We have several builders of airport baggage cells who would rather buy their robot than make one. They need a six-axis robot arm on its own pedestal, with a clamping gripper for suitcases, that they anchor inside their fence and plug into their own cabinet. Plan on 1,500 a year. It's a mid-priced product: buyers compare quotes, but a stopped baggage line costs them more than the arm does.

It has to carry 150 kg, gripper included, at 3.2 m from the turning axis to the wrist, with the tool hanging down and the load's centre up to 400 mm from the tool flange. Bags weigh up to 32 kg and are 300 to 600 mm wide. The three main axes should do at least 80°/s and the wrist axes 100°/s, the arm should swing 150° each way, and it should come back to a point within 0.5 mm at the flange. The arm's foot must stand at least 900 mm up, clear of the belts. The pedestal gets 1 m by 1 m of floor, and the lot, with a bag in the gripper, has to stay under 2.1 tonnes because some halls are on upper floors.

There's 400 V three-phase from the cabinet, and air at 6 bar. Motors, gears and electronics need IP67, as the halls are dusty and get washed. Some customers will hang their own tools on it, so the tool flange is ISO 9409-1-160-11-M12. It must still know its position after a year switched off, and a fitter must be able to free any one axis by hand when the drives are off. The gripper has to come off in one piece. Whatever feeds it will wear, so that must be replaceable without opening the arm.

# The design

**What 150 kg at 3.2 m does to the shoulder**

The arm's lengths follow from the reach. Axis 2 stands 320 mm ahead of axis 1, the lower arm is 1,280 mm, and the forearm is 1,592.5 mm with a 200 mm step at the elbow. With the lower arm at its limit, 85° forward, the wrist reaches 320 + 1,280 × sin 85° + √(1,592.5² + 200²) = 3,200 mm.

I estimate 160 kg for the lower arm, 230 kg for the elbow and forearm, and 130 kg for the wrist. With 150 kg at the end and everything stretched level, the moment about axis 2 is about 12 kN m. A 7 kN m reducer can't hold that alone. A counterweight that gave back 9 kN m from 0.6 m behind the axis would weigh 1.5 t, which breaks the mass limit. So a spring balancer stands behind the shoulder.

**A balancer that lets go when the arm is upright**

The balancer pulls on an ear of the lower arm, 165 mm from axis 2. Upright, its line passes 13 mm from the axis and it does almost nothing. At 85° forward its lever is 164 mm.

Three nested springs, together about 185 N/mm, shorten from 380 to 219.5 mm. They pull about 25 kN upright and 55 kN fully forward: 55 kN × 0.164 m = 9 kN m. Shear in each is about 770 MPa, so they are 60SiCrV7 at 1,750 MPa, shot-peened and preset. Upright it falls to between 330 and 380, and their fatigue life under that swing has still to be worked out. The 40 mm eye pin sees 55,000 / (2 × 1,257) = 22 MPa in shear, and about 140 MPa in bending between the ears.

The motor's worst load is not at full stretch. About 30° forward with the forearm level, gravity gives 8.1 kN m and the balancer 2.7, which leaves 5.4. Leaning back 65° with the forearm forward, the balancer itself leaves about 5.6 to hold. The drive gives 30 N m × 245 × 0.9 = 6.6 kN m.

**Torque at the other axes**

- Gravity doesn't turn axis 1, though its reducer's bearings carry the whole arm. The stretched arm has about 4,000 kg m², so 12 kN m peak brings it to 100°/s in 0.6 s. A 45 mm pin stops it at the end of travel, and is replaced after a crash. The peak torque puts 12 / 0.277 = 43 kN on it some 120 mm below the frame, about 580 MPa in bending, so its steel's yield must be checked against that.
- Axis 3 holds about 4.4 kN m with the tool hanging down, against a 5 kN m reducer of 219:1.
- Axes 4 and 5 hold at most 150 × 9.81 × 0.6 = 883 N m, plus a little for the tilting head. Their motors give 16 × 80.3 and 13 × 99.7 N m, about 1,200 after losses.
- Axis 6 has a 600 N m reducer, enough for 150 kg held at rest 0.4 m off its axis: 150 × 9.81 × 0.4 = 589 N m.

**Where the wrist's motors go**

Motors 5 and 6 could sit at the elbow and drive through nested shafts. That would take about 15 kg off the wrist, or about 200 N m at axis 3, but the shafts would fill the forearm. I put both motors in the wrist and keep the forearm hollow for their cables.

A reducer on the tilt axis with its motor in line would stick out some 260 mm beyond the fork. Instead, three spur stages lead back 382 mm to a motor that lies inside the wrist. Axis 4 has two spur stages round the hollow tube shaft.

The slow meshes decide the play, so their flanks are ground, to 0.04 mm of backlash. Only the motors' pinions run at 0.12. At the flange, 200 mm out, the play of axis 5 comes to about 0.12 mm.

**Feeding the gripper from outside**

The gripper's hose is 69 mm across, and the way through axis 4 is 62 mm, so it can't run inside. It goes over the elbow instead. There its rear clamp rides on a sprung slider that pays out 370 mm as the wrist turns. A rotary feed-through keeps axis 6 from winding it. The hose unplugs at the elbow and at the feed-through. Below the elbow, the gripper's cable and air line belong to the arm's harness.

**Holding a suitcase**

Three jaws a side each press with 630 N. At a friction of 0.3 they hold 1.1 kN, against 314 N for a 32 kg bag at rest and about 530 N in the quickest swing at full reach, and hooks are drawn up under it as well. The jaws' stroke covers bags from 272 to 672 mm wide. Each jaw runs on a profile rail, because its grip 389 mm below the cylinder makes 245 N m that the cylinder's rods shouldn't carry. Plates and beams are 6061 aluminium, as every kilogram here comes off the payload.

**Pedestal**

A 508 × 10 mm pipe stands between two plates, with eight stiffeners. Four of them flare out under the arm's feet. The four seats are milled after welding.

**How the pieces are made**

At 1,500 a year, patterns and core boxes pay for themselves. Base, frame, arms and wrist are sand-cast ductile iron, hollow where the load allows, and milled at the joints. The lower arm has 11 mm walls and 30 mm plates at its hubs. It is too long for our mills, so it goes out for roughing, and pins instead of bored pilots locate its reducers. The covers of gear cases, board pocket and the wrist's cable tray are cast A356. Gears are 16MnCr5, hobbed and case-hardened. Brackets are laser-cut and folded. Motors, reducers, bearings, cylinders and the feed-through are bought.

**Cables, position and brakes**

The harness rises through the hollow reducer of axis 1, loops onto axis 2 and off axis 3, and twists along the forearm. A sealed pocket in the frame holds the board that reads the resolvers, a battery for the turn counters, and six buttons that each release one brake. While the cabinet has power, the buttons are live only with its service key. The arm must be slung before a brake is released, even empty: axis 3 then still carries 4.4 − 2.3 = 2.1 kN m. As a sling can't stop the balancer from throwing a leaning arm upright, the brake board lets go of axis 2 in short pulses, their length to be tested.

**Assembly and service**

Reducer 1 joins frame and base, and this turret goes on the pedestal with eight M24 bolts. Then come motor 1, reducer 2, motor 2 and the lower arm. The balancer is closed in a press, laid in its cradle and pinned. Elbow and wrist are built aside. The harness is laid before the forearm's extender closes the way. The gripper is tried on a bench and hung on four M12 screws and two pins.

**Check against the brief**

- 150 kg at 3.2 m, tool down: met on estimated masses, with no reach to spare: 3,200 mm, with axis 2 at the end of its travel.
- Load centre 400 mm from the flange: met; about 930 N m at axes 4 and 5 against 1,200. The gripper with a 32 kg bag has its centre at about 450 mm, and needs about 1,000.
- Bags of 300 to 600 mm: met, 272 to 672. Bags of 32 kg: to be tested. I allowed 105 kg for gripper and hose, but the pieces add up to about 117, which leaves 33.
- Speed: met by the motors' revs; 90°/s or more on the main axes (motor 2 then runs at 3,675 of its 3,800 rpm) and 120°/s or more at the wrist. Not shown for axis 2 under load: at 80°/s its worst pose takes 5.6 × 1.4 / 0.9 = 8.7 kW, which the 7.5 kW motor's short-time curve has to cover.
- Swing: met, 170° each way.
- Return within 0.5 mm: to be tested.
- Foot height and floor: met, 1,000 mm and 900 × 900 mm.
- Mass: not shown; about 1.9 t with a bag by estimate, too close to 2.1 t until the first robot is weighed.
- 400 V, 6 bar and tool flange: met, with 400 V motors, cylinders reckoned at 6 bar and eleven M12 threads on 160 mm.
- Buyers' own cabinets: open. We have to ask whether their drives suit these motors and read the resolver board's RS485.
- Few stopped lines: not shown; the lives of reducers, springs and hose have to be worked out.
- IP67: to be tested. Gear cases, motors, board pocket and wrist are sealed; base and arms drain. The gripper's valves and sensors get the same dust and water, so they are ordered to IP67. They may weigh at most 1 kg more in all than I reckoned, or a 32 kg bag is too much.
- Position after a year off: to be tested; I expect three years from 4.8 Ah.
- Freeing one axis: to be tested on axis 2, with its pulses; met on the others. A power cut takes the cabinet's 24 V from the buttons, so a 24 V battery pack comes with the robot and plugs in at the base, in place of the cabinet's signal cable. A brake takes 1 A, and the pack's 2 Ah hold it open for two hours. Gripper off whole: met.
- Gripper's feed replaced without opening the arm: met from the elbow to the gripper, missed below the elbow, where it runs through base and frame. There it must run outside too, in a loop round axis 1 that has to be worked out and may cost some of the 20° of spare swing.
- Price: not costed.

Weak spots:

- With the wrist straight out and the load 400 mm beyond the flange, axis 3 needs about 5.3 kN m, over its rating, so the arm shouldn't hold that pose.
- With axis 4 near +300° and the wrist straight or raised, the hose bends too tightly, and programs must keep out of there.
- The gripper's end meets the wrist about 5° before axis 5 reaches its 130°. The cabinet's controller must bar this pose and the two above, and its limits aren't agreed with the buyers yet.
- The lower arm may keep a small void at the root of its thick stop block. As it stops the arm's travel, the foundry chills that root, checks each casting by ultrasound and scraps those with a void there.
- Tooth grinding and the lower arm's roughing depend on outside shops, which have yet to confirm 1,500 a year.

**An arm that can still hit its fitter**

Until the pulses of axis 2 are tested, a leaning arm can hit the fitter who frees it. That holds up the release, and so does the gripper's feed below the elbow: the brief asks for it, and the model that follows doesn't have its loop round axis 1.

design.py (build123d, millimetres) builds the pieces and their assembly, and ends with product, the parts list, where each made piece names the folder of its shop programs. Part 1 of 7:

FILE: design.py
"""Six-axis industrial robot, 150 kg at 3.2 m, on its pedestal, with a clamping gripper for suitcases."""
import math
from collections import namedtuple
from functools import cache

from build123d import *


# Each link has its own frame: x to the robot's rear, y to its right, z up, with the lower arm upright and the forearm level.
# An outline is a list of circles (u, v, r), counter-clockwise, with a belt laid round them; a negative r curves inward.
X, Y, Z = Vector(1, 0, 0), Vector(0, 1, 0), Vector(0, 0, 1)

# ---- Axes and pose
PEDESTAL_H = 1000
SHOULDER_X, SHOULDER_Z = -320, 780
LOWER_ARM = 1280
ELBOW_OFFSET = 200
FOREARM = 1592.5
FLANGE_REACH = 200
LEAN = 18.5  # lower arm, back from upright
DIP = 12  # forearm, below level
TWIST = -14  # gripper, about axis 6
LIMITS = {1: (-170, 170), 2: (-65, 85), 3: (-180, 70), 4: (-300, 300), 5: (-130, 130), 6: (-360, 360)}
POSE = {1: 0, 2: -LEAN, 3: LEAN + DIP, 4: 0, 5: 90 - DIP, 6: -TWIST}

# ---- Shop standards
STOCK = 3  # on the milled faces of castings
SLIP = 0.04  # off the size of what slides in
PILOT_FIT = 0.02  # off the pilot of a motor, a reducer or a flange, in its H7 bore
PRESS = 0.04  # onto a pressed diameter
SEAT_FIT = 0.024  # of a bearing's ring on its shaft or in its bore
WARM_FIT = 0.07  # of a bearing's cup in an aluminium cover, which loses 0.03 of it at 70 C
PIVOT_FIT = 0.012  # of the balancer's bearings, on the shaft and in the bore
SHRINK = 1.002  # a shaft over the bore of the hub that is shrunk on it
GASKET_T, GASKET = 1, 0.8  # as cut, and squeezed under its cover
OIL_SEAL_T, REBATE, REBATE_EDGE, OIL_ROOM = 2, 1.6, -6, -11  # a gear case's sealing ring, its rebate, and both edges from the line of screws
SHIM = 1  # chosen from 0.5 to 1.5, to set the preload of a pair of taper bearings
LEAD = 0.8  # lead-in chamfers
PITCH = {3: 0.5, 4: 0.7, 5: 0.8, 6: 1, 8: 1.25, 10: 1.5, 12: 1.75, 16: 2, 20: 2.5, 24: 3}
CLEAR = {3: 3.4, 4: 4.5, 5: 5.5, 6: 6.6, 8: 9, 10: 11, 12: 13.5, 16: 17.5, 20: 22, 24: 26}
HEAD = {4: (7, 3), 5: (8.5, 4), 6: (10, 5), 8: (13, 6), 10: (16, 8), 12: (18, 10), 16: (24, 14), 20: (30, 17)}  # ISO 4762: across, key
Bolts = namedtuple("Bolts", "r count m")

# ---- Bought drives and bearings
Motor = namedtuple("Motor", "square length flange bolts spigot shaft out socket kg name")
MAIN_MOTOR = Motor(174, 290, 18, Bolts(100, 4, 12), 130, 38, 40, 22, 27,
                   "AC servo motor 400 V 7.5 kW 30 N m, 17.5 A at standstill, rated at 3000 rpm, 3800 rpm at most, with resolver, thermistor and 24 V holding brake 55 N m")
MOTOR_4 = Motor(140, 240, 15, Bolts(82.5, 4, 10), 95, 45, 90, 16, 14, "AC servo motor 400 V 3.5 kW 16 N m with resolver, thermistor and 24 V holding brake 22 N m")
MOTOR_5 = Motor(130, 200, 14, Bolts(72.5, 4, 8), 95, 28, 34, 16, 9.5, "AC servo motor 400 V 2.7 kW 13 N m with resolver, thermistor and 24 V holding brake 18 N m")
MOTOR_6 = Motor(100, 180, 12, Bolts(57.5, 4, 8), 80, 22, 20, 12, 5.5, "AC servo motor 400 V 1.8 kW 6 N m with flying leads, resolver, thermistor and 24 V holding brake 9 N m")
MOTOR_PILOT = 8
SHANK = 30  # of a pinion, in the motor's hollow shaft end
Reducer = namedtuple("Reducer", "flange thick body spigot front output pilot bolts out_bolts gear kg ratio name")
REDUCER_2 = Reducer(380, 30, 326, 55, 110, 280, 150, Bolts(176, 24, 12), Bolts(105, 18, 16), 42, 88, 245, "cycloidal reducer 245:1, 7000 N m, with main bearings and seal, built to order")
REDUCER_3 = Reducer(325, 25, 274, 50, 80, 236, 130, Bolts(149, 24, 12), Bolts(92, 15, 16), 42, 52, 219, "cycloidal reducer 219:1, 5000 N m, with main bearings and seal, built to order")
REDUCER_6 = Reducer(196, 14, 160, 15, 42, 140, 60, Bolts(89, 12, 8), Bolts(61, 12, 8), 24, 8.5, 121, "cycloidal reducer 121:1, 600 N m, with main bearings and seal, built to order")
REDUCER_1 = Reducer(450, 58, 364, 10, 90, 340, 150, Bolts(200, 16, 12), Bolts(135, 12, 16), 39, 108, 210, "hollow cycloidal reducer 210:1, 4900 N m, with centre gear, main bearings, seal and a drain port in its foot, built to order")
CENTRE_GEAR_RATIO = 7.5
PILOT_H = 6
Taper = namedtuple("Taper", "name bore od wide cone cup roller count angle grams")
TUBE_FRONT_BEARING = Taper(32930, 150, 210, 38, 36, 30, 14, 32, 12.3, (1200, 2600))
TUBE_REAR_BEARING = Taper(32924, 120, 165, 29, 27, 23, 10.5, 34, 13, (550, 1200))
TILT_BEARING = Taper(32920, 100, 140, 25, 24, 20, 9.5, 32, 12.3, (350, 780))
LAY_BEARING = Taper(30205, 25, 52, 16.25, 15, 13, 6.3, 16, 13.856, (50, 100))
WRIST_BEARING = Taper(30206, 30, 62, 17.25, 16, 14, 7.5, 16, 13.856, (76, 154))
SLEEVE_SEAL, TUBE_SEAL, CABLE_TUBE_SEAL, TILT_SEAL = (120, 150, 12), (210, 240, 12), (70, 90, 10), (100, 120, 8)  # DIN 3760
DRAIN_RING, WRIST_RING, HEAD_RING, TRUNNION_RING = (18, 3), (175, 3), (150, 3), (90, 2)  # O-rings in joint faces: bore and cord
TUBE_RING = 74, 2  # under the tube wheel, inside its screws; it keeps the oil of axis 4 from the harness

# ---- Pedestal
FOOT_PLATE, FOOT_T, ANCHOR_PITCH = 900, 25.4, 390
TOP_PLATE, TOP_T, TOP_HOLE = 720, 31.75, 360
TOP_SKIM = 1.75  # off the four seats of the robot's feet, after welding
COLUMN_D, COLUMN_WALL = 508, 10
COLUMN_H = PEDESTAL_H - FOOT_T - TOP_T + TOP_SKIM
GUSSET_T = 12.7

# ---- Base and axis 1
FOOT_CIRCLE_R, FOOT_SPREAD, FOOT_H = 400, 7.5, 45
GUIDE_D, GUIDE_DEPTH, GUIDE_SLOT = 40, 14, 8
SKIRT_Z, DECK_UNDER, BASE_TOP = 12, 172, 205
BASE_RIBS = 24
SNOUT_X, SNOUT_HALF, SNOUT_TOP = 385, 140, 234
PANEL_T, PANEL_Z = 4.76, 112
POWER_SOCKET, SIGNAL_SOCKET, TOOL_SOCKET, AIR_SOCKET = (0, -35), (-95, -35), (95, -35), (80, 20)
POWER_FLANGE, POWER_HOLES, POWER_CUTOUT = (140, 43), (130, 32), (108, 35)  # bulkhead housing of size 24 B
POWER_BACK, SIGNAL_BACK, EARTH_PIN = 45, 40, (48, 10)  # the depth of the sealed backs over the sockets' terminals, and the place of the earth contact
TUNNEL, EARTH_AT, LUG_T = (-116, 116, 30, 160, 20), Vector(315, -70, 135), 1
BASE_CLIP_AT = Vector(180, -85, 115)  # this and the earth screw face the tunnel's mouth
HOOD_FROM, HOOD_TO, HOOD_T, HOOD_DROOP = 353, 631, 3.04, 4
HOOD_SKIRT = [(0, 30, 8), (80, 60, 60), (246, 72, 20), (296, 48, 8)]  # its lower edge: length, depth and radius
FRAME_Z = BASE_TOP + REDUCER_1.front
STOP_PIN_R, STOP_PIN_D, STOP_PIN_TOP = 277, 45, 358
STOP_PIN_IN, STOP_PIN_SCREW = 70, 52  # its length in the frame, and its cross screw
DRAIN_R, DRAIN_D = 145, 12  # the oil way down through reducer 1 and the base's deck

# ---- Frame and axis 2
RING_R, GEAR_ROOF, DECK_Z = 240, 352, 380
MOTOR_1_R, MOTOR_1_ANGLE, MOTOR_1_Z = 170, -38, 385
UPRIGHT_OUT, UPRIGHT_IN, UPRIGHT_WALL = -240, -80, 15
SEAT_2_Y, MOTOR_2_Y = -75, -200
UPRIGHT = [(SHOULDER_X, SHOULDER_Z, 188), (-200, 545, 165), (90, 384, 14)]
BOARD_COVER = [(-305, 432, 20), (-150, 386, 60), (-88, 386, 12), (-88, 560, 200), (-104, 660, 14), (-272, 660, 14), (-305, 560, 200)]
BOARD_COVER_Y, BOARD_COVER_H = UPRIGHT_OUT - 3, 24
BOARD_COVER_SCREWS = [(-293, 445), (-101, 400), (-100, 555), (-116, 648), (-263, 648), (-293, 555)]
BOARD_HATCH = [(-282, 452, 15), (-160, 410, 40), (-108, 416, 8), (-108, 570, 20), (-126, 634, 15), (-256, 634, 15), (-282, 555, 40)]
BUTTONS_X, BUTTONS_Z, BUTTON_PITCH, SPARE_PORT_Z = -140, 495, 18, 612
BRAKE_BOARD, BRAKE_BOARD_HOLES, BRAKE_BOSS_H = (56, 136), (44, 124), 7
ENTRY_AT, ENTRY, ENTRY_HOLES, ENTRY_WINDOW, ENTRY_T = (-95, 535), (114, 136), (98, 96), (80, 110), 8  # the cables' way to the boards
MEASURING_BOARD, MEASURING_BOARD_HOLES, MEASURING_BOARD_AT = (130, 90), (120, 80), (-203, 512)
BATTERY_AT = (-165, 442)
CRADLE_Y = 378
EQUIPMENT_THREADS, EQUIPMENT_BOSS_H = [(-42, 582), (-42, 524), (-42, 422), (40, 422)], 4

# ---- Balancer
TRUNNION_X, BALANCER_Y, TRUNNION_Z = 355, 194, 642
BALANCER_R, BALANCER_FRONT, BALANCER_REAR = 176, -275, 150
TRUNNION_D, TRUNNION_FROM, TRUNNION_TO = 50, CRADLE_Y - BALANCER_Y, 213
TRUNNION_BOSS, TRUNNION_COLLAR, TRUNNION_COLLAR_H = 88, 57, 4  # the collar bears on the bearing's inner ring alone
PIVOT_BEARING, EYE_BEARING = (50, 90, 28), (40, 80, 28)  # sealed spherical roller bearings 22210 and 22208, which align by half a degree
PIVOT_FLOAT = 1  # behind the far bearing, which slides in its bore; the cradle closes by 0.2 under the full pull
EAR_R, EAR_ANGLE, EAR_GAP, EAR_T = 165, -15, 50, 27
ROD_D, EYE_LENGTH, ROD_LENGTH, PISTON_T = 50, 100, 520, 50
EYE_R, EYE_T, EYE_ROOM, ROD_BUSH_D = 52, 38.1, 58, 55
SPRING_SEAT, SPRING_STEP, ROD_WAY = -250, 5, 70  # each spring sits a step ahead of the next larger one, which centres both its ends
LID_BOLTS, LID_VENTS, LID_PORT, GUIDE_BOLTS = Bolts(174, 12, 8), Bolts(110, 4, 8), 34, Bolts(56, 4, 8)

# ---- Lower arm
ARM_OUTLINE = [(0, 0, 135), (484, 360, -400), (0, LOWER_ARM, 160), (56, 205, 300), (-45, -10, 150)]
ARM_NEAR = [(48, -300), (48, 300, 600), (190, 1000, 600), (190, 1600)]  # the face toward the frame, (y, z)
ARM_PARTING, ARM_BEVEL, ARM_FAR, ARM_WALL = 246, 276, 330, 11
ARM_HOLES = [(-40, 567), (-15, 817)]
ARM_BOSSES = [(-38 + side * 73, z) for z in (491, 644) for side in (-1, 1)]
HUB_PLATE, HUB_LAND, HUB_RELIEF = 30, 16, 3  # under the screws; their heads bear on a raised land, which ends so far beyond their circle
HUB_PLAY, HUB_PIN = 5, (10, 24)  # round a reducer's pilot, for the casting's error in length; the two pins that locate the reducer
ARM_STOCK = 5  # for the casting's warp and twist; no mill here takes the arm, so it goes out to a boring mill for roughing, and is then ground
ARM_THREAD, ARM_BUTTON = (-208, 200), (-57, 355)
SHOULDER_STOP, ELBOW_STOP = (258, 107, 12), (208, -90, 11)  # the dampers' bosses: radius, middle angle, half angle
SHOULDER_DAMPER_Y, ELBOW_DAMPER_Y, DAMPER_D, DAMPER_H = -22, 162, 40, 30
STOP_WEB_Y = -122
FRONT_CORNER = [(-490, 860, 6), (-531, 770, 260), (-546, 616, 16), (-446, 560, 140), (-368, 480, 6), (-400, 700, 6)]  # the flange's corner behind the front stop of axis 2
FRONT_CORNER_ROOT = [(-478, 850, 5), (-499, 775, 120), (-474, 680, 30), (-416, 600, 100), (-358, 495, 5), (-392, 700, 5)]  # where it has run out into the upright
REAR_CORNER = [(-246, 952, 6), (-150, 904, 120), (-64, 878, 14), (-60, 822, 24), (-104, 776, 40), (-92, 720, 6), (-200, 760, 6)]

# ---- Arm housing and axis 4, about the point of axis 4 above axis 3
SEAT_3_Y, MOTOR_3_Y, HUB_3_R = 105, 20, 172
NOSE_X, FRONT_BEARING_X, REAR_BEARING_X = -190, -138, 193
MOTOR_4_X, CASE_BACK, CASE_FLOOR, CASE_FACE, CASE_END = 180, 199, 222, 300, 350
Stage = namedtuple("Stage", "module pinion wheel shift backlash")
# Ground teeth run out so little that their backlash swings by 0.013 each way; a pinion is ground to suit the measured centres of its case, within 0.01.
GROUND_PLAY, MOTOR_PLAY = 0.04, 0.12  # backlash of a mesh with ground flanks, and of a motor's pinion
STAGES_4 = Stage(2.5, 12, 101, 0.4, GROUND_PLAY), Stage(1.5, 13, 124, 0.4, MOTOR_PLAY)  # from the tube back to the motor
LAYSHAFT_Z = 72
LAY_RIBS, LAY_RIB_T, LAY_RIB_L, LAY_RIB_X = (60, 120, 195, 265), 7, 220, CASE_FACE + 4  # in the gear cover, from the layshaft's boss to the rim
HOUSING_BOSSES, HOUSING_BOSS_Y = [(-62, 92), (-48, -44)], -112
NOSE_PAD_Z, CASE_LUG = 139, (-175, -140)  # under cable clips
POST_Z, POST_H = 146, 105
POSTS = [(x, y) for x in (-70, 118) for y in (-75, 45)]
HOSE_PLATE, HOSE_PLATE_T = (-300, 315, -135, 75), 7.94
RAIL_Y, RAIL, RAIL_FROM, RAIL_TO = -15, (60, 60, 8), -300, 310
HOSE_D = 69
SLIDER_D, SLIDER_FROM, HOSE_TRAVEL = 43.6, 180, 370  # the rear clamp's slider in the rail
RAIL_PLUG_L, RAIL_PLUG_NOSE, SPACER_D, SPACER_L = 20, 10, 16, 12

# ---- Forearm
TUBE_R, TUBE_FLANGE_X, TUBE_END = 100, -640, 230
TUBE_BOLTS, TUBE_FLANGE_T, TUBE_PILOT = Bolts(113, 16, 10), 38, 184
TUBE_WHEEL_BOLTS = Bolts(47, 12, 10)
WINDOW_X, TUBE_COVER_L, TUBE_COVER_W, TUBE_COVER_T, TUBE_COVER_PITCH = -405, 240, 96, 1.52, 196
EXTENDER_R, WRIST_BACK = 94, 530
EXTENDER_LIP, TUBE_TAIL_BORE = 62, 34  # radii
WRIST_BOLTS, WRIST_FLANGE_T, WRIST_PILOT = Bolts(108, 16, 10), 24, 160

# ---- Wrist, about its centre
STAGES_5 = Stage(3, 29, 78, 0, GROUND_PLAY), Stage(2, 22, 110, 0, GROUND_PLAY), Stage(1.25, 17, 126, 0.2, MOTOR_PLAY)  # from the tilt back to the motor
WRIST_R, THROAT_X, FORK_HALF, CHEEK_FLOOR, CHEEK_FACE = 120, 230, 106, 114, 140
GEAR_RIM = [(0, 0, 134), (135, 0, 134), (380, 0, 82), (135, 0, 134)]  # the line of the cover's screws
GEAR_RIM_SCREWS, WRIST_COVER_TOP, WRIST_COVER_SEAT = 26, 205, 160
CAP_D, CAP_T, CAP_HOLES, CAP_TURN = (136, 92, 76), 5, Bolts(21, 2, 6), 25
CABLE_RIM = [(0, 0, 90), (450, -40, 50), (450, 40, 50)]
TILT_HALF, TILT_BEARING_Y, MOTOR_5_Y = 76, 90, -86
TILT_WAY, TILT_SEAL_Y = 110, 81  # the shoulder that the tilt seals are pressed against
LEAD_WAY, LEAD_GROMMET_Y, LEAD_CLIP_AT = 54, 92, Vector(185, 129, -35)  # through the trunnion, for the leads of motor 6
SHAFT_FROM, SHAFT_TO = 115.25, 172  # between the bearings of the wrist's two shafts
TILT_WHEEL_BOLTS, TILT_PIN_BOLTS, TILT_PILOT = Bolts(37, 8, 12), Bolts(38, 6, 8), (50, 60)
TILT_PINS, TILT_PIN_IN, END_CAP = Bolts(37, 4, 10), 16, (190, 12)
TILT_FACE, TILT_TOP, TILT_R, MOTOR_6_Z, HEAD_PILOT = -112, 90, 102, -100, 140
TOOL_FLANGE_D, TOOL_FLANGE_T, TOOL_PILOT, TOOL_BOLTS = 200, 20, 100, Bolts(80, 12, 12)  # ISO 9409-1-160-11-M12
SEAT_6_Z = TOOL_FLANGE_T + REDUCER_6.front - FLANGE_REACH

# ---- Gripper, from the face of the tool flange
ADAPTER_H, ADAPTER_BOLTS, ADAPTER_PILOT = 170, Bolts(62.5, 6, 10), 80  # ISO 9409-1-125-6-M10, at both ends of the feed-through
GRIPPER_PLATE, GRIPPER_PLATE_T = (580, 380), 12.7
BEAM, BEAM_L, BEAM_Y = (50, 75, 4), 626, 100
BEAM_TOP = -ADAPTER_H - GRIPPER_PLATE_T
UNIT_X, UNIT_STAGGER = (-215, 0, 215), 35
Slide = namedtuple("Slide", "bore stroke wide thick long rods plate m kg")
JAW_SLIDE, FINGER_SLIDE = Slide(40, 200, 120, 54, 244, 64, 12, 8, 5.4), Slide(25, 75, 93, 42, 115, 64, 10, 6, 1.6)
SLIDE_Z = BEAM_TOP - BEAM[1] - JAW_SLIDE.wide / 2
JAW_OUT, FINGER_OUT, SLIDE_GAP = 114, 30, 10
JAW_Y = JAW_SLIDE.long / 2 + SLIDE_GAP + JAW_OUT + JAW_SLIDE.plate
JAW_W, JAW_T, JAW_BOTTOM = 130, 15.88, -830
Track = namedtuple("Track", "wide high long pitch over block holes")  # profile rail of size 15 to ISO 12090-1; over: with its carriage
TRACK, TRACK_SINK, TRACK_X, JAW_BAR_H = Track(15, 15, 480, 60, 28, (34, 61.4), (26, 26)), 5.3, -80, 60
JAW_BAR_TOP = BEAM_TOP - BEAM[1] - TRACK.over
PAD_T, PAD_H, PAD_CORNER = 8, 240, 8
COVER_TOP, COVER_DEPTH, COVER_T = -315, 76, 1.52
COVER_LOBE, COVER_LOBE_Z = 14, (-460, -528)  # it hides the screws of the jaw's bar
FINGER_W, FINGER_T, FINGER_TOP, FINGER_REACH = 63, 4.76, -730, 130
SUITCASE, SUITCASE_BOTTOM = (640, 2 * (JAW_Y - PAD_T), 290), -868


# ================================================================ Sketches and bodies
def side(y):
    """Sketch plane (x, z)."""
    return Plane.XZ.offset(-y)


def across(x):
    """Sketch plane (y, z)."""
    return Plane.YZ.offset(x)


def level(z):
    """Sketch plane (x, y)."""
    return Plane.XY.offset(z)


def facing(at, way, turn=0):
    """A place whose z points along way."""
    return Plane(at, x_dir=Y if abs(Vector(way).X) > 0.999 else X - Vector(way) * Vector(way).X, z_dir=way).location * Rot(0, 0, turn)


def polar(r, angle, about=(0, 0)):
    return about[0] + r * math.cos(math.radians(angle)), about[1] + r * math.sin(math.radians(angle))


def on_plane(plane, points):
    return [plane.from_local_coords(p) for p in points]


def circle_of(plane, bolts, about=(0, 0), start=0.5):
    return on_plane(plane, [polar(bolts.r, 360 * (k + start) / bolts.count, about) for k in range(bolts.count)])


def corners(size, about=(0, 0)):
    return [(about[0] + u * size[0] / 2, about[1] + v * size[1] / 2) for u, v in ((-1, -1), (1, -1), (1, 1), (-1, 1))]


def rounded(points):
    """The outline of a polygon whose corners (u, v, radius) are rounded."""
    if sum(a[0] * b[1] - a[1] * b[0] for a, b in zip(points, [*points[1:], points[0]])) < 0:
        points = points[::-1]
    circles = []
    for k, point in enumerate(points):
        before, here, after = (Vector(*p[:2]) for p in (points[k - 1], point, points[(k + 1) % len(points)]))
        a, b, r = (before - here).normalized(), (after - here).normalized(), point[2] if len(point) > 2 else 0
        centre = here + (a + b) * (r / a.cross(b).length) if r else here
        circles.append((centre.X, centre.Y, math.copysign(r, -a.cross(b).Z)))
    return circles


def oblong(u0, u1, v0, v1, r=0):
    return rounded([(u0, v0, r), (u1, v0, r), (u1, v1, r), (u0, v1, r)])


def rect(size, r=0, about=(0, 0)):
    return rounded([(*p, r) for p in corners(size, about)])


def sketch(outline, grow=0):
    """The face inside an outline, grown all round."""
    circles = [(Vector(u, v), r + grow if r else 0) for u, v, r in outline]
    if len(circles) == 1:
        return Face(Wire.make_circle(circles[0][1], Plane(circles[0][0])))
    pairs = list(zip(circles, [*circles[1:], circles[0]]))
    normals = [math.atan2((b - a).Y, (b - a).X) - math.acos((p - q) / (b - a).length) for (a, p), (b, q) in pairs]
    edges = []
    for k, ((a, p), (b, q)) in enumerate(pairs):
        sweep = (normals[k] - normals[k - 1]) % math.copysign(math.tau, p)
        first, middle, last = (Vector(math.cos(t), math.sin(t)) for t in (normals[k - 1], normals[k - 1] + sweep / 2, normals[k]))
        if p:
            edges.append(Edge.make_three_point_arc(a + first * p, a + middle * p, a + last * p))
        edges.append(Edge.make_line(a + last * p, b + last * q))
    return Face(Wire(edges))


def lofted(plane, *layers):
    """A body through layers (height, face, radius of the edge there)."""
    solid = Solid.make_loft([plane(layer[0]) * layer[1].outer_wire() for layer in layers], ruled=True)
    for height, _, *radius in layers:
        if radius and radius[0]:
            rim = [e for e in solid.edges() if all(abs(plane(height).to_local_coords(e @ t).Z) < 1e-4 for t in (0, 0.5, 1))]
            solid = solid.fillet(radius[0], rim)
    return solid


def faired(plane, first, last, layers):
    """A smooth body from one outline to another, through layers (height, share of the change)."""
    outlines = [[[a + (b - a) * share for a, b in zip(*pair)] for pair in zip(first, last)] for _, share in layers]
    return Solid.make_loft([plane(height) * sketch(outline).outer_wire() for (height, _), outline in zip(layers, outlines)])


def pad(plane, outline, start, end, draft=0, edge=0, grow=0):
    """An outline drawn from start to end, narrowing by its draft, with a rounded edge at the end."""
    return lofted(plane, (start, sketch(outline, grow)), (end, sketch(outline, grow - abs(end - start) * math.tan(math.radians(draft))), edge))


def section(profile):
    """The half section (r, z, radius) of a round piece."""
    return Plane.XZ * sketch(rounded(profile))


def spun(profile, at=(0, 0, 0), way=Z, turn=0):
    return facing(at, way, turn) * Solid.revolve(section(profile), 360, Axis.Z)


def rod(d, at, way, length):
    return facing(at, way) * Solid.make_cylinder(d / 2, length)


def block(x0, x1, y0, y1, z0, z1):
    return Solid.make_box(x1 - x0, y1 - y0, z1 - z0, Plane((x0, y0, z0)))


def along(outline, count, start=0.0):
    """Points evenly spaced round an outline."""
    wire = sketch(outline).outer_wire()
    return [(round(p.X, 1), round(p.Y, 1)) for p in (wire @ ((k + start) / count % 1) for k in range(count))]


def blend(builder, body, radius):
    """Joins a body on, with a cast fillet along the seam."""
    add(body)
    fillet(builder.edges(Select.NEW), radius)


def chamfered(profile):
    """A turned profile with its corners (r, z, chamfer) broken."""
    points = []
    for k, point in enumerate(profile):
        here = Vector(*point[:2])
        ends = [Vector(*p[:2]) for p in (profile[k - 1], profile[(k + 1) % len(profile)])]
        points += [here + (end - here).normalized() * point[2] for end in ends] if len(point) > 2 else [here]
    return [(round(p.X, 4), round(p.Y, 4)) for p in points]


def folded(flat, thickness, bends):
    """A flat blank, folded along lines (x, angle, inner radius) that run along y. The strip at x = 0 stays flat."""
    parts, limits = [], {}
    for way in (1, -1):
        place, strips = Location(), sorted((b for b in bends if b[0] * way > 0), key=lambda b: abs(b[0]))
        edges = [b[0] - way * allowance(thickness, *b[1:]) / 2 for b in strips] + [way * 2000]
        limits[way] = edges[0]
        for (x, angle, radius), start, end in zip(strips, edges, edges[1:]):
            span = (flat & sketch(oblong(x - 0.01, x + 0.01, -2000, 2000))).bounding_box()
            axis = Axis((start, 0, thickness + radius if angle > 0 else -radius), Y * (-way * math.copysign(1, angle)))
            parts.append(place * Solid.revolve(across(start) * sketch(oblong(span.min.Y, span.max.Y, 0, thickness)), abs(angle), axis))
            place = place * Pos(axis.position) * Rot(0, -way * angle, 0) * Pos(-axis.position) * Pos(2 * (start - x), 0, 0)
            parts += [place * Solid.extrude(f, Z * thickness) for f in (flat & sketch(oblong(*sorted((2 * x - start, end)), -2000, 2000))).faces()]
    return [Solid.extrude(f, Z * thickness) for f in (flat & sketch(oblong(limits[-1], limits[1], -2000, 2000))).faces()] + parts


def k_factor(thickness, radius):
    return 0.38 if radius <= thickness else 0.43 if radius <= 3 * thickness else 0.5


def allowance(thickness, angle, radius):
    return math.radians(abs(angle)) * (radius + k_factor(thickness, radius) * thickness)


def past_fold(thickness, fold, angle, radius):
    """Takes a place on a flat blank to where it lies once its flange is folded up."""
    half, centre = allowance(thickness, angle, radius) / 2, thickness + radius
    return Pos(fold - half, 0, centre) * Rot(0, -angle, 0) * Pos(-fold - half, 0, -centre)


def pierced(outline, *holes):
    """A flat blank with holes (diameter, points)."""
    return sketch(outline).cut(*[sketch([(*p, d / 2)]) for d, points in holes for p in points]).face()


def teeth(module, count, shift, thinned):
    """Involute teeth of 20 degrees as a hob leaves them, the first one on +x."""
    pitch, angle = module * count / 2, math.radians(20)
    base, tip, root = pitch * math.cos(angle), pitch + module * (1 + shift), pitch - module * (1.25 - shift)
    half = (math.pi * module / 2 + 2 * shift * module * math.tan(angle) - thinned) / 2
    depth = pitch - root
    corner = half + depth * math.tan(angle)
    form = math.hypot(root, depth / math.tan(angle))
    foot = [(math.hypot(root, s), (corner + s) / pitch - math.atan2(s, root)) for s in (0, 0.6 * depth / math.tan(angle), depth / math.tan(angle))]
    flank = [(r, half / pitch + math.tan(angle) - angle - math.tan(math.acos(base / r)) + math.acos(base / r)) for r in (form + (tip - form) * t for t in (0.15, 0.35, 0.65, 1))]
    row, edges = foot + flank, []
    for k in range(count):
        up, down = ([Vector(*polar(r, 360 * k / count + way * math.degrees(t))) for r, t in row] for way in (-1, 1))
        arcs = ((0, 1, 2), (2, 3, 4), (4, 5, 6)) if count < 40 else ((0, 1, 2), (2, 5, 6))
        edges += [Edge.make_three_point_arc(*(points[i] for i in arc)) for points in (up, down) for arc in arcs]
        edges += [Edge.make_line(up[-1], down[-1]), Edge.make_line(down[0], up[0].rotate(Axis.Z, 360 / count))]
    return Face(Wire(edges))


def tip_r(module, count, shift):
    return module * (count / 2 + 1 + shift)


def centres(stage):
    return stage.module * (stage.pinion + stage.wheel) / 2


def meshed(stage, wheel_at, wheel_turn, pinion_at):
    """How far the pinion is turned, so that its teeth stand in the wheel's gaps."""
    line = math.degrees(math.atan2(pinion_at[1] - wheel_at[1], pinion_at[0] - wheel_at[0]))
    return line + 180 - (180 - stage.wheel * (line - wheel_turn)) / stage.pinion


# ================================================================ Machined features
# at: points on the finished face; way: the direction in which the tool goes in.
Faced = namedtuple("Faced", "at way d inner stock", defaults=[0, STOCK])  # a round face
Skimmed = namedtuple("Skimmed", "plane way outline grow width")  # a joint face, as a band inside an outline
Pocket = namedtuple("Pocket", "plane way outline depth")  # the plane is its floor
Bore = namedtuple("Bore", "at way d depth cored fit", defaults=[0, True])
PinBore = namedtuple("PinBore", "at way d depth")  # deep: drilled, and ground to H7
LeadIn = namedtuple("LeadIn", "at way d")  # on the far end of a bore
Spigot = namedtuple("Spigot", "at way d depth outer ground fit", defaults=[False, True])
Journal = namedtuple("Journal", "at way d depth outer")  # far down a shaft: roughed by a disc cutter, and ground
Rebate = namedtuple("Rebate", "plane way outline depth")  # round the inner edge of a joint face; the plane is its floor
Ledge = namedtuple("Ledge", "plane way outline depth")  # a seat under an overhang, for a disc cutter as large as its corners
Groove = namedtuple("Groove", "at way d depth outer")  # in a joint face, for an O-ring
BackFace = namedtuple("BackFace", "at way inner outer")  # the seat of screw heads behind a flange
Spot = namedtuple("Spot", "at way d above")  # a spot face or counterbore; at is its floor
Drilled = namedtuple("Drilled", "at way d depth")
Reamed = namedtuple("Reamed", "at way d depth deeper", defaults=[2])  # deeper: the drill before it
Tapped = namedtuple("Tapped", "at way m depth pitch", defaults=[None])
ROUGH_SKIN = 4  # a hole starts so far before its face, which may be cast and sloping


def tap_drill(hole):
    """Diameter and depth of the hole under a thread."""
    pitch = hole.pitch or PITCH[hole.m]
    return round(hole.m - pitch + 0.001, 1), hole.depth + 2.5 * pitch


def slip(d):
    """A pilot for a bore of d."""
    return d - PILOT_FIT


def ream_drill(hole):
    return round(hole.d - (0.3 if hole.d <= 13 else 0.5), 1), hole.depth + hole.deeper


def drill_point(d):
    return d / 2 / math.tan(math.radians(59))


def cutters(cut):
    """The solids that a feature takes away."""
    if isinstance(cut, Skimmed):
        return [Solid.extrude(cut.plane * sketch(cut.outline, cut.grow), cut.way * -(STOCK + 1))]
    if isinstance(cut, (Pocket, Rebate, Ledge)):
        return [Solid.extrude(cut.plane * sketch(cut.outline), cut.way * -cut.depth)]
    if isinstance(cut, Faced):
        profile = [(cut.inner / 2, -cut.stock - 1), (cut.d / 2, -cut.stock - 1), (cut.d / 2, 0), (cut.inner / 2, 0)]
    elif isinstance(cut, Bore):
        mouth = [(cut.d / 2 + LEAD, 0), (cut.d / 2, LEAD)] if cut.fit else [(cut.d / 2, 0)]
        profile = [(0, 0), *mouth, (cut.d / 2, cut.depth), (0, cut.depth)]
    elif isinstance(cut, Spigot) and cut.fit:
        profile = [(cut.d / 2 - LEAD, 0), (cut.outer / 2, 0), (cut.outer / 2, cut.depth), (cut.d / 2, cut.depth), (cut.d / 2, LEAD)]
    elif isinstance(cut, PinBore):
        profile = [(0, 0), (cut.d / 2 + LEAD, 0), (cut.d / 2, LEAD), (cut.d / 2, cut.depth), (0, cut.depth)]
    elif isinstance(cut, (Spigot, Journal, Groove)):
        profile = [(cut.d / 2, 0), (cut.outer / 2, 0), (cut.outer / 2, cut.depth), (cut.d / 2, cut.depth)]
    elif isinstance(cut, LeadIn):
        profile = [(0, 0), (cut.d / 2 + LEAD, 0), (cut.d / 2 - LEAD, 2 * LEAD), (0, 2 * LEAD)]
    elif isinstance(cut, BackFace):
        profile = [(cut.inner / 2, 0), (cut.outer / 2, 0), (cut.outer / 2, 8), (cut.inner / 2, 8)]
    elif isinstance(cut, Spot):
        profile = [(0, -cut.above), (cut.d / 2, -cut.above), (cut.d / 2, 0), (0, 0)]
    elif isinstance(cut, Drilled):
        profile = [(0, -ROUGH_SKIN), (cut.d / 2, -ROUGH_SKIN), (cut.d / 2, cut.depth), (0, cut.depth + drill_point(cut.d))]
    else:
        d, (core, deep) = (cut.m, tap_drill(cut)) if isinstance(cut, Tapped) else (cut.d, ream_drill(cut))
        profile = [(0, -ROUGH_SKIN), (d / 2, -ROUGH_SKIN), (d / 2, cut.depth), (core / 2, cut.depth), (core / 2, deep), (0, deep + drill_point(core))]
    return [spun(list(dict.fromkeys(profile)), point, cut.way, 10) for point in cut.at]


def machine(builder, *cuts):
    """Cuts features into the part that is being built, those that lie apart at once, and notes them for its programs."""
    left = [(solid, solid.bounding_box(optimal=False)) for cut in cuts for solid in cutters(cut)]
    while left:
        now, later = [], []
        for solid, box in left:
            (later if any(box.overlaps(other, 0.1) for _, other in now) else now).append((solid, box))
        add([solid for solid, _ in now], mode=Mode.SUBTRACT, clean=False)
        left = later
    builder.cuts = [*getattr(builder, "cuts", []), *cuts]


def turn(builder, profile):
    """Revolves a turned profile (r, z, chamfer), and notes it for the lathe."""
    builder.profile = chamfered(profile)
    revolve(section(builder.profile), Axis.Z)


def blank(builder, flat, thickness, *bends, tab=None):
    """Sheet or plate, cut and folded; its blank is noted for the laser. What lies within the outline tab stays flat."""
    builder.sheet = flat, thickness, bends
    if tab:
        extrude((flat & sketch(tab)).face(), thickness, dir=Z)
        flat = (flat - sketch(tab)).face()
    if bends:
        add(folded(flat, thickness, bends))
    else:
        extrude(flat, thickness, dir=Z)


def gasket(outside, inside, *holes, thickness=GASKET_T):
    """Cut from NBR sheet."""
    with BuildPart() as sheet:
        blank(sheet, outside.cut(inside, *[sketch([(*p, d / 2)]) for d, points in holes for p in points]).face(), thickness)
    return finished(sheet)


def oil_gasket(rim):
    """Lies in a rebate, so that the cover and the bearings in it seat on metal."""
    return gasket(sketch(rim, REBATE_EDGE - 0.2), sketch(rim, OIL_ROOM), thickness=OIL_SEAL_T)


def oil_rebate(joint, rim):
    return Rebate(joint.offset(-REBATE), -joint.z_dir, [(u, v, r + REBATE_EDGE) for u, v, r in rim], REBATE + 0.4)


def ring_groove(at, way, size):
    """Centres an O-ring by its bore, squeezes it by a quarter, and is three quarters full."""
    bore, cord = size
    return Groove([at], way, bore, 0.75 * cord, bore + 2.8 * cord)


def hob(builder, stage, count, shift, start, end):
    """Cuts teeth into a turned blank."""
    module, thinned = stage.module, stage.backlash / 2
    builder.gear = module, count, shift, thinned, start, end
    tip = tip_r(module, count, shift)
    core = tip - 2.25 * module - 1
    add(spun([(core, start), (tip + 2, start), (tip + 2, end), (core, end)]), mode=Mode.SUBTRACT)
    add(Solid.extrude(level(start) * Face(teeth(module, count, shift, thinned).outer_wire(), [Wire.make_circle(core)]), Z * (end - start)), clean=False)


def finished(builder, **notes):
    """The piece, with the notes for its programs, or a bought one with its catalogue entry."""
    piece = builder.part
    piece.notes = {key: getattr(builder, key) for key in ("cuts", "profile", "sheet", "gear", "keyway") if hasattr(builder, key)} | notes
    return piece


# ================================================================ Places that follow from the sizes
SHOULDER = SHOULDER_X, SHOULDER_Z
TRUNNION = TRUNNION_X, TRUNNION_Z
ELBOW = 0, -ELBOW_OFFSET
ARM_TOP = 0, LOWER_ARM
EAR = polar(EAR_R, EAR_ANGLE)
EYE = polar(EAR_R, EAR_ANGLE - LEAN, SHOULDER)
BALANCER_LENGTH = math.dist(EYE, TRUNNION)
BALANCER_TILT = math.degrees(math.atan2(EYE[1] - TRUNNION_Z, TRUNNION_X - EYE[0]))
PISTON_X = EYE_LENGTH + ROD_LENGTH - BALANCER_LENGTH
PISTON_HUB = 34
SPRING_LENGTH = PISTON_X + PISTON_HUB - SPRING_SEAT
ARM_SEAT_2, ARM_SEAT_3 = SEAT_2_Y + REDUCER_2.front, SEAT_3_Y + REDUCER_3.front
FEET = 45, 135, 225, 315
FOOT_HOLES = [polar(FOOT_CIRCLE_R, a + b) for a in FEET for b in (-FOOT_SPREAD, FOOT_SPREAD)]
GUIDE_HOLES = [FOOT_HOLES[0], FOOT_HOLES[3]]
PANEL_OUTLINE, PANEL_SCREWS = rect((2 * SNOUT_HALF, 190), 8), [(y, z) for y in (-128, 128) for z in (-75, 0, 75)]
HOOD_SEAT, HOOD_SCREWS = Plane(Pos(HOOD_FROM, 0, SNOUT_TOP) * Rot(0, HOOD_DROOP, 0)), [(16, y) for y in (-100, -50, 50, 100)]
SYNC_SCREWS = [(322, 259), (340, 259)]
STOP_HALF = 20
MOTOR_1_AT = polar(MOTOR_1_R, MOTOR_1_ANGLE)
MOTOR_1_PLANE = Plane((*MOTOR_1_AT, MOTOR_1_Z), x_dir=(*polar(1, MOTOR_1_ANGLE), 0))
CRADLE_SCREWS, CRADLE_DOWELS = corners((185, 38), (177.5, 387)), [(115, 387), (240, 387)]
LAYSHAFT = -math.sqrt(centres(STAGES_4[0]) ** 2 - LAYSHAFT_Z ** 2), LAYSHAFT_Z
MOTOR_4_AT = LAYSHAFT[0] - math.sqrt(centres(STAGES_4[1]) ** 2 - LAYSHAFT_Z ** 2), 0
CASE_RIM = [(0, 0, 142), (*LAYSHAFT, 108), (-232, 42, 36), (-232, -36, 36)]  # the line of the gear cover's screws
CASE_SCREWS, CASE_DOWELS = along(CASE_RIM, 12), along(CASE_RIM, 12, 0.5)[1::6]
WRIST_SHAFTS = [(sum(centres(stage) for stage in STAGES_5[:k]), 0) for k in range(4)]
RIM_START = (GEAR_RIM_SCREWS * GEAR_RIM[0][2] * math.pi / 2 / sketch(GEAR_RIM).outer_wire().length) % 1
WRIST_SCREWS, WRIST_DOWELS = along(GEAR_RIM, GEAR_RIM_SCREWS, RIM_START), along(GEAR_RIM, GEAR_RIM_SCREWS, RIM_START + 0.5)[1::13]
WRIST_JACKS = [min(along(GEAR_RIM, GEAR_RIM_SCREWS, RIM_START + 0.5), key=lambda p: math.dist(p, near)) for near in ((-55, -120), (232, -115))]  # threads that lift the cover off its dowels
CABLE_SCREWS = along(CABLE_RIM, 10, 0.2)
TILT_BODY, TILT_ROOM, TILT_CAP_SCREWS = (82, TILT_HALF - 3), (68, 54), [polar(75, a) for a in (45, 135, 225, 315)]  # radius and half width
PLUG_M, PLUG_PITCH = 20, 1.5  # oil ports to ISO 9974-1
FRAME_PLUGS = [(Vector(-5, -RING_R + 1, 322), Y), (Vector(SHOULDER_X, UPRIGHT_OUT + 2, 648), Y), (Vector(118, 110, DECK_Z - 1), -Z),
               (Vector(SHOULDER_X, -148, SHOULDER_Z + 191), -Z)]  # oil level of axis 1, drain of axis 2, fill axis 1 and 2
DRAIN_MOUTH, DRAIN_PLUG = Vector(0, DRAIN_R, BASE_TOP), Vector(0, 241, 180)  # drain of axis 1, below its reducer
HOUSING_PLUGS = [(Vector(20, 28, -ELBOW_OFFSET - 116), Y)]
COVER_PLUGS = [(Vector(CASE_END - 1, y, z), -X) for y, z in ((0, -95), (-50, 105))]
WRIST_PLUGS = [(Vector(226, 1 - WRIST_COVER_TOP, -35), Y)]
GREASE_PLUG = Vector(-243, -153, 110), Y


def dampers(stop, about, y):
    """Where the two dampers of an axis stand on their boss, and the way that each one faces."""
    r, middle, half = stop
    return [(side(y).from_local_coords(polar(r, middle + way * half, about)), side(0).from_local_coords(polar(1, middle + way * (half + 90)))) for way in (-1, 1)]


DAMPERS = dampers(SHOULDER_STOP, (0, 0), SHOULDER_DAMPER_Y) + dampers(ELBOW_STOP, ARM_TOP, ELBOW_DAMPER_Y)


def sector(about, r0, r1, a0, a1, r=6):
    """A lug between two radii and two angles."""
    return rounded([(*polar(radius, a, about), r) for radius, a in ((r0, a0), (r1, a0), (r1, a1), (r0, a1))])


def stop_angle(stop, travel, way):
    """The angle of a fixed lug that a damper meets a degree past the end of the travel."""
    return stop[1] + travel + way * (stop[2] + math.degrees(math.atan2(DAMPER_H, stop[0] - DAMPER_D / 2)) + 1)


def oil_ports(plugs, passage=0):
    return [cut for at, way in plugs for cut in (Spot([at], way, 28, 5), Tapped([at], way, PLUG_M, 17 if passage else 21, PLUG_PITCH), *[Drilled([at], way, 12, passage)] * bool(passage))]


def motor_seat(motor, plane, about, way, wall, hole, through=0):
    """Pilot bore and four threads. through: the wall that is bored from behind, in one holding with the seat of the gear that the motor drives."""
    centre = plane.from_local_coords(about)
    pilot = [Bore([centre + way * through], -way, motor.spigot, through + STOCK + 1, hole), LeadIn([centre], way, motor.spigot)] if through else [Bore([centre], way, motor.spigot, MOTOR_PILOT + 1, hole)]
    return [*pilot, Tapped(circle_of(plane, motor.bolts, about), way, motor.bolts.m, min(2 * motor.bolts.m + 2, wall))]


def pivot_seat(mouth, way, tight, play):
    """The blind bore of a balancer's bearing; its floor is relieved, and meets the outer ring alone."""
    _, outside, wide = PIVOT_BEARING
    return [Bore([mouth], way, outside - tight, wide + play), Bore([mouth + way * (wide + play)], way, outside - 8, 3, fit=False)]


def square(motor, about=(0, 0), grow=0, r=12):
    return rect([motor.square + 2 * grow] * 2, r, about)


# ================================================================ Pedestal
def make_foot_plate():
    anchors = corners((2 * ANCHOR_PITCH, ANCHOR_PITCH)) + corners((ANCHOR_PITCH, 2 * ANCHOR_PITCH))
    with BuildPart() as plate:
        blank(plate, pierced(rect([FOOT_PLATE] * 2, 60), (440, [(0, 0)])), FOOT_T)
        machine(plate, Drilled(on_plane(level(FOOT_T), anchors), -Z, 24, FOOT_T + 1))  # for M20 anchors
    return finished(plate)


def make_top_plate():
    """Seats, guide bores and threads are cut in the welded pedestal."""
    seat = level(TOP_T - TOP_SKIM)
    with BuildPart() as plate:
        blank(plate, pierced(rect([TOP_PLATE] * 2, 20), (TOP_HOLE, [(0, 0)])), TOP_T)
        machine(plate, *[Pocket(seat.rotated((0, 0, a)), -Z, oblong(354, 432, -82, 82, 29), TOP_SKIM + 1) for a in FEET],
                Bore(on_plane(seat, GUIDE_HOLES), -Z, GUIDE_D, 7), Tapped(on_plane(seat, FOOT_HOLES), -Z, 24, TOP_T + 5))
    return finished(plate)


def make_column():
    with BuildPart() as column:
        with BuildSketch():
            Circle(COLUMN_D / 2)
            Circle(COLUMN_D / 2 - COLUMN_WALL, mode=Mode.SUBTRACT)
        extrude(amount=COLUMN_H)
    return finished(column)


def make_gusset():
    """Flares out under a corner of the top plate; its inner corners are snipped for the column's seams."""
    h = COLUMN_H
    with BuildPart() as gusset:
        blank(gusset, sketch(rounded([(20, 0), (300, 0), (300, 20), (130, 220, 200), (130, h - 70, 80), (225, h - 12), (225, h), (20, h), (0, h - 20), (0, 20)])), GUSSET_T)
    return finished(gusset)


def make_rib():
    with BuildPart() as rib:
        blank(rib, sketch(rounded([(20, 0), (90, 0), (90, COLUMN_H), (20, COLUMN_H), (0, COLUMN_H - 20), (0, 20)])), GUSSET_T)
    return finished(rib)


def make_guide_sleeve():
    with BuildPart() as sleeve:
        turn(sleeve, [(13, 0, 0.5), (GUIDE_D / 2 - SLIP, 0, LEAD), (GUIDE_D / 2 - SLIP, 20, 2), (13, 20, 0.5)])
    return finished(sleeve)


# ================================================================ Base
def buttress(back, low, high):
    """A drafted rib with rounded edges, from a low to a high section (z, front, half its thickness)."""
    (z0, x0, t0), (z1, x1, t1) = low, high
    flank, front = rounded([(back, z0), (x0, z0), (x1, z1, 9), (back, z1)]), rounded([(-t0, z0), (t0, z0), (t1, z1), (-t1, z1)])
    wedge = (pad(side, flank, -2 * t0, 2 * t0) & pad(across, front, back - 1, x0 + 1)).solid()
    return wedge.fillet(4, [edge for edge in wedge.edges() for at in [edge.center()] if at.Z > z0 + 1 and at.X > back + 1 and abs(at.Y) > 1])


@cache
def base_skin():
    foot = rounded([(280, -118, 8), (400, -108, 20), (442, -66, 20), (442, 66, 20), (400, 108, 20), (280, 118, 8)])
    rib = buttress(215, (125, 308, 13), (192, 280, 9))
    webs = [Pos(0, v) * buttress(290, (40, 392, 9), (118, 312, 7)) for v in (-96, 96)]
    with BuildPart() as tunnel:
        add(pad(level, oblong(190, SNOUT_X + 20, -SNOUT_HALF - 4, SNOUT_HALF + 4, 12), SKIRT_Z, 190, 1.2, 6))
        add(pad(level, oblong(325, SNOUT_X + 20, -SNOUT_HALF - 6, SNOUT_HALF + 6, 12), SKIRT_Z, SNOUT_TOP + 5, 1.2))
        split(bisect_by=HOOD_SEAT, keep=Keep.BOTTOM)
        add(pad(level, oblong(246, 352, -STOP_HALF - 2, STOP_HALF + 2, 7), 180, 266, 1.2, 3))  # stop of axis 1
        add([pad(level, [(x, way * (STOP_HALF + 5), 8)], 270, 200, 2, 2) for x in (262, 286) for way in (-1, 1)], mode=Mode.SUBTRACT)  # its flutes
        add(block(SNOUT_X, 500, -160, 160, 0, 300), mode=Mode.SUBTRACT)
    with BuildPart() as base:
        revolve(section([(0, SKIRT_Z), (338, SKIRT_Z), (332, 115, 25), (290, 146, 40), (237, 162, 10), (234, 198, 4), (176, 198), (174, BASE_TOP + STOCK), (0, BASE_TOP + STOCK)]), Axis.Z)
        blend(base, [Rot(0, 0, a) * pad(level, foot, SKIRT_Z, FOOT_H + STOCK, 3, 5) for a in FEET], 8)
        add([Rot(0, 0, a) * body for a in FEET for body in (pad(level, oblong(358, 428, -78, 78, 25), SKIRT_Z, -STOCK, 3), *webs)])
        add([Rot(0, 0, 360 * (k + 0.5) / BASE_RIBS) * rib for k in range(2, BASE_RIBS - 2)])  # the pattern maker fillets their roots
        add(tunnel.part)
        add(pad(level, oblong(-30, 30, 215, DRAIN_PLUG.Y + STOCK + 1, 5), 150, 197, 2, 2))  # boss of the drain plug, between two ribs
    return base.part


def base_room():
    with BuildPart() as room:
        revolve(section([(0, -30), (326, -30), (318, 108, 15), (285, 132, 30), (215, 150, 20), (200, DECK_UNDER - 2, 10), (71, DECK_UNDER - 2), (69, 250), (0, 250)]), Axis.Z)
        add(pad(across, oblong(*TUNNEL), 230, SNOUT_X + 60))
        add([pad(across, oblong(at.Y - 15, at.Y + 15, at.Z - 15, DECK_UNDER + 12, 10), at.X - 24, at.X + stock) for at, stock in ((EARTH_AT, STOCK), (BASE_CLIP_AT, 0))], mode=Mode.SUBTRACT)
        add(pad(level, [(0, DRAIN_R, 17), (0, DRAIN_PLUG.Y, 17)], DECK_UNDER, DRAIN_PLUG.Z - 20, 5, 6), mode=Mode.SUBTRACT)  # the wall under the drain
    return room.part

def make_base():
    with BuildPart() as base:
        add(base_skin())
        add(base_room(), mode=Mode.SUBTRACT)
        machine(base,
                *[Skimmed(Plane.XY.rotated((0, 0, a)), Z, oblong(358, 428, -78, 78, 25), 2, 40) for a in FEET],
                Bore(on_plane(level(0), GUIDE_HOLES[:1]), Z, GUIDE_D, GUIDE_DEPTH),
                Pocket(level(GUIDE_DEPTH), Z, [(*polar(GUIDE_SLOT / 2, a, GUIDE_HOLES[1]), GUIDE_D / 2) for a in (0, 180)], GUIDE_DEPTH + 0.4),  # a slot, toward the first sleeve
                Spot(circle_of(level(DECK_UNDER), REDUCER_1.out_bolts), Z, 28, 4), Spot([EARTH_AT], -X, 34, 4), Tapped([EARTH_AT], -X, 6, 14),
                Faced([Z * BASE_TOP], -Z, 360, 130),
                Bore([Z * BASE_TOP], -Z, REDUCER_1.pilot, PILOT_H + 2, 138),
                Drilled(circle_of(level(BASE_TOP), REDUCER_1.out_bolts), -Z, CLEAR[16], 36),
                ring_groove(DRAIN_MOUTH, -Z, DRAIN_RING), Drilled([DRAIN_MOUTH], -Z, DRAIN_D, BASE_TOP - DRAIN_PLUG.Z + 1), *oil_ports([(DRAIN_PLUG, -Y)], DRAIN_PLUG.Y - DRAIN_R + 8),
                Spot(on_plane(level(FOOT_H), FOOT_HOLES), -Z, 48, 5),
                Spot(on_plane(level(-0.5), FOOT_HOLES), -Z, 30, FOOT_H + 1),
                Tapped(on_plane(across(SNOUT_X), [(y, PANEL_Z + z) for y, z in PANEL_SCREWS]), -X, 6, 14),
                Tapped(on_plane(HOOD_SEAT, HOOD_SCREWS), -HOOD_SEAT.z_dir, 8, 16),
                Pocket(side(-STOP_HALF), Y, oblong(300, 364, 251, 291, 10), 4), Tapped(on_plane(side(-STOP_HALF), SYNC_SCREWS), Y, 5, 12),
                *clip_holes("base"))
    return finished(base)


def make_connector_plate():
    with BuildPart() as plate:
        blank(plate, (pierced(PANEL_OUTLINE, (CLEAR[6], PANEL_SCREWS)) - sketch(rect(POWER_CUTOUT, 3, POWER_SOCKET))).face(), PANEL_T)
        machine(plate, Drilled(on_plane(level(PANEL_T), corners(POWER_HOLES, POWER_SOCKET)), -Z, CLEAR[4], PANEL_T + 1),
                Tapped(on_plane(level(PANEL_T), [SIGNAL_SOCKET, TOOL_SOCKET, AIR_SOCKET]), -Z, 20, 9, 1.5))
    return finished(plate)


def make_connector_gasket():
    return gasket(sketch(PANEL_OUTLINE), Pos(0, -PANEL_Z) * sketch(oblong(*TUNNEL)), (CLEAR[6], PANEL_SCREWS))


def make_connector_hood():
    """Guards the floor cables' plugs, and sheds water to the rear."""
    length, radius = HOOD_TO - HOOD_FROM, 4
    fold = SNOUT_HALF + 2 + allowance(HOOD_T, 90, radius) / 2
    half = [*[(fold + depth, v, r) for v, depth, r in HOOD_SKIRT], (fold + 8, length, 6)]
    with BuildPart() as hood:
        flat = pierced(rounded(half + [(-u, v, r) for u, v, r in half[::-1]]), (CLEAR[8], [(y, x) for x, y in HOOD_SCREWS]))
        blank(hood, flat, HOOD_T, (fold, -90, radius), (-fold, -90, radius))
    return finished(hood)


def make_sync_plate():
    """The pointer by which axis 1 is set to its zero."""
    with BuildPart() as plate:
        blank(plate, pierced(rounded([(313, 252, 3), (396, 252, 3), (396, 314, 3), (368, 314, 3), (368, 268, 3), (313, 268, 3)]), (CLEAR[5], SYNC_SCREWS)), HOOD_T)
    return finished(plate)


def make_cable_sleeve():
    """Lines the bore of reducer 1, and keeps its oil from the harness."""
    r = SLEEVE_SEAL[0] / 2
    with BuildPart() as sleeve:
        turn(sleeve, [(r - 5, 0, 2), (r + PRESS / 2, 0, LEAD), (r + PRESS / 2, 40), (r, 40), (r, 160, 2), (r - 5, 160, 2)])
    return finished(sleeve)


def make_stop_pin():
    """Stands the drive's peak torque; in a crash it bends, and is changed."""
    r = (STOP_PIN_D - SLIP) / 2
    with BuildPart() as pin:
        turn(pin, [(0, -150), (r, -150, 3), (r, STOP_PIN_IN, LEAD), (0, STOP_PIN_IN)])
        machine(pin, Tapped([Vector(-STOP_PIN_D / 2, 0, STOP_PIN_SCREW)], X, 10, 22))
    return finished(pin)


# ================================================================ Frame
CRADLE_OUTLINE = [(*TRUNNION, 62), (205, 470, 30), (185, 378, 30), (238, 378, 30), (318, 408, -48), (280, 532, 72)]
CRADLE_BEAM = (-10, 256, 266), (190, 285, 312), (CRADLE_Y + STOCK, 285, 312)  # y, and its rear edge below and above
MOTOR_1_PAD = rounded([(-87, -87, 26), (87, -87, 26), (124, 104, 14), (-87, 87, 26)])  # its rear corner flares out over the ring
FRAME_LUGS = [(stop_angle(SHOULDER_STOP, LIMITS[2][0], -1), -16), (stop_angle(SHOULDER_STOP, LIMITS[2][1], 1), 16)]
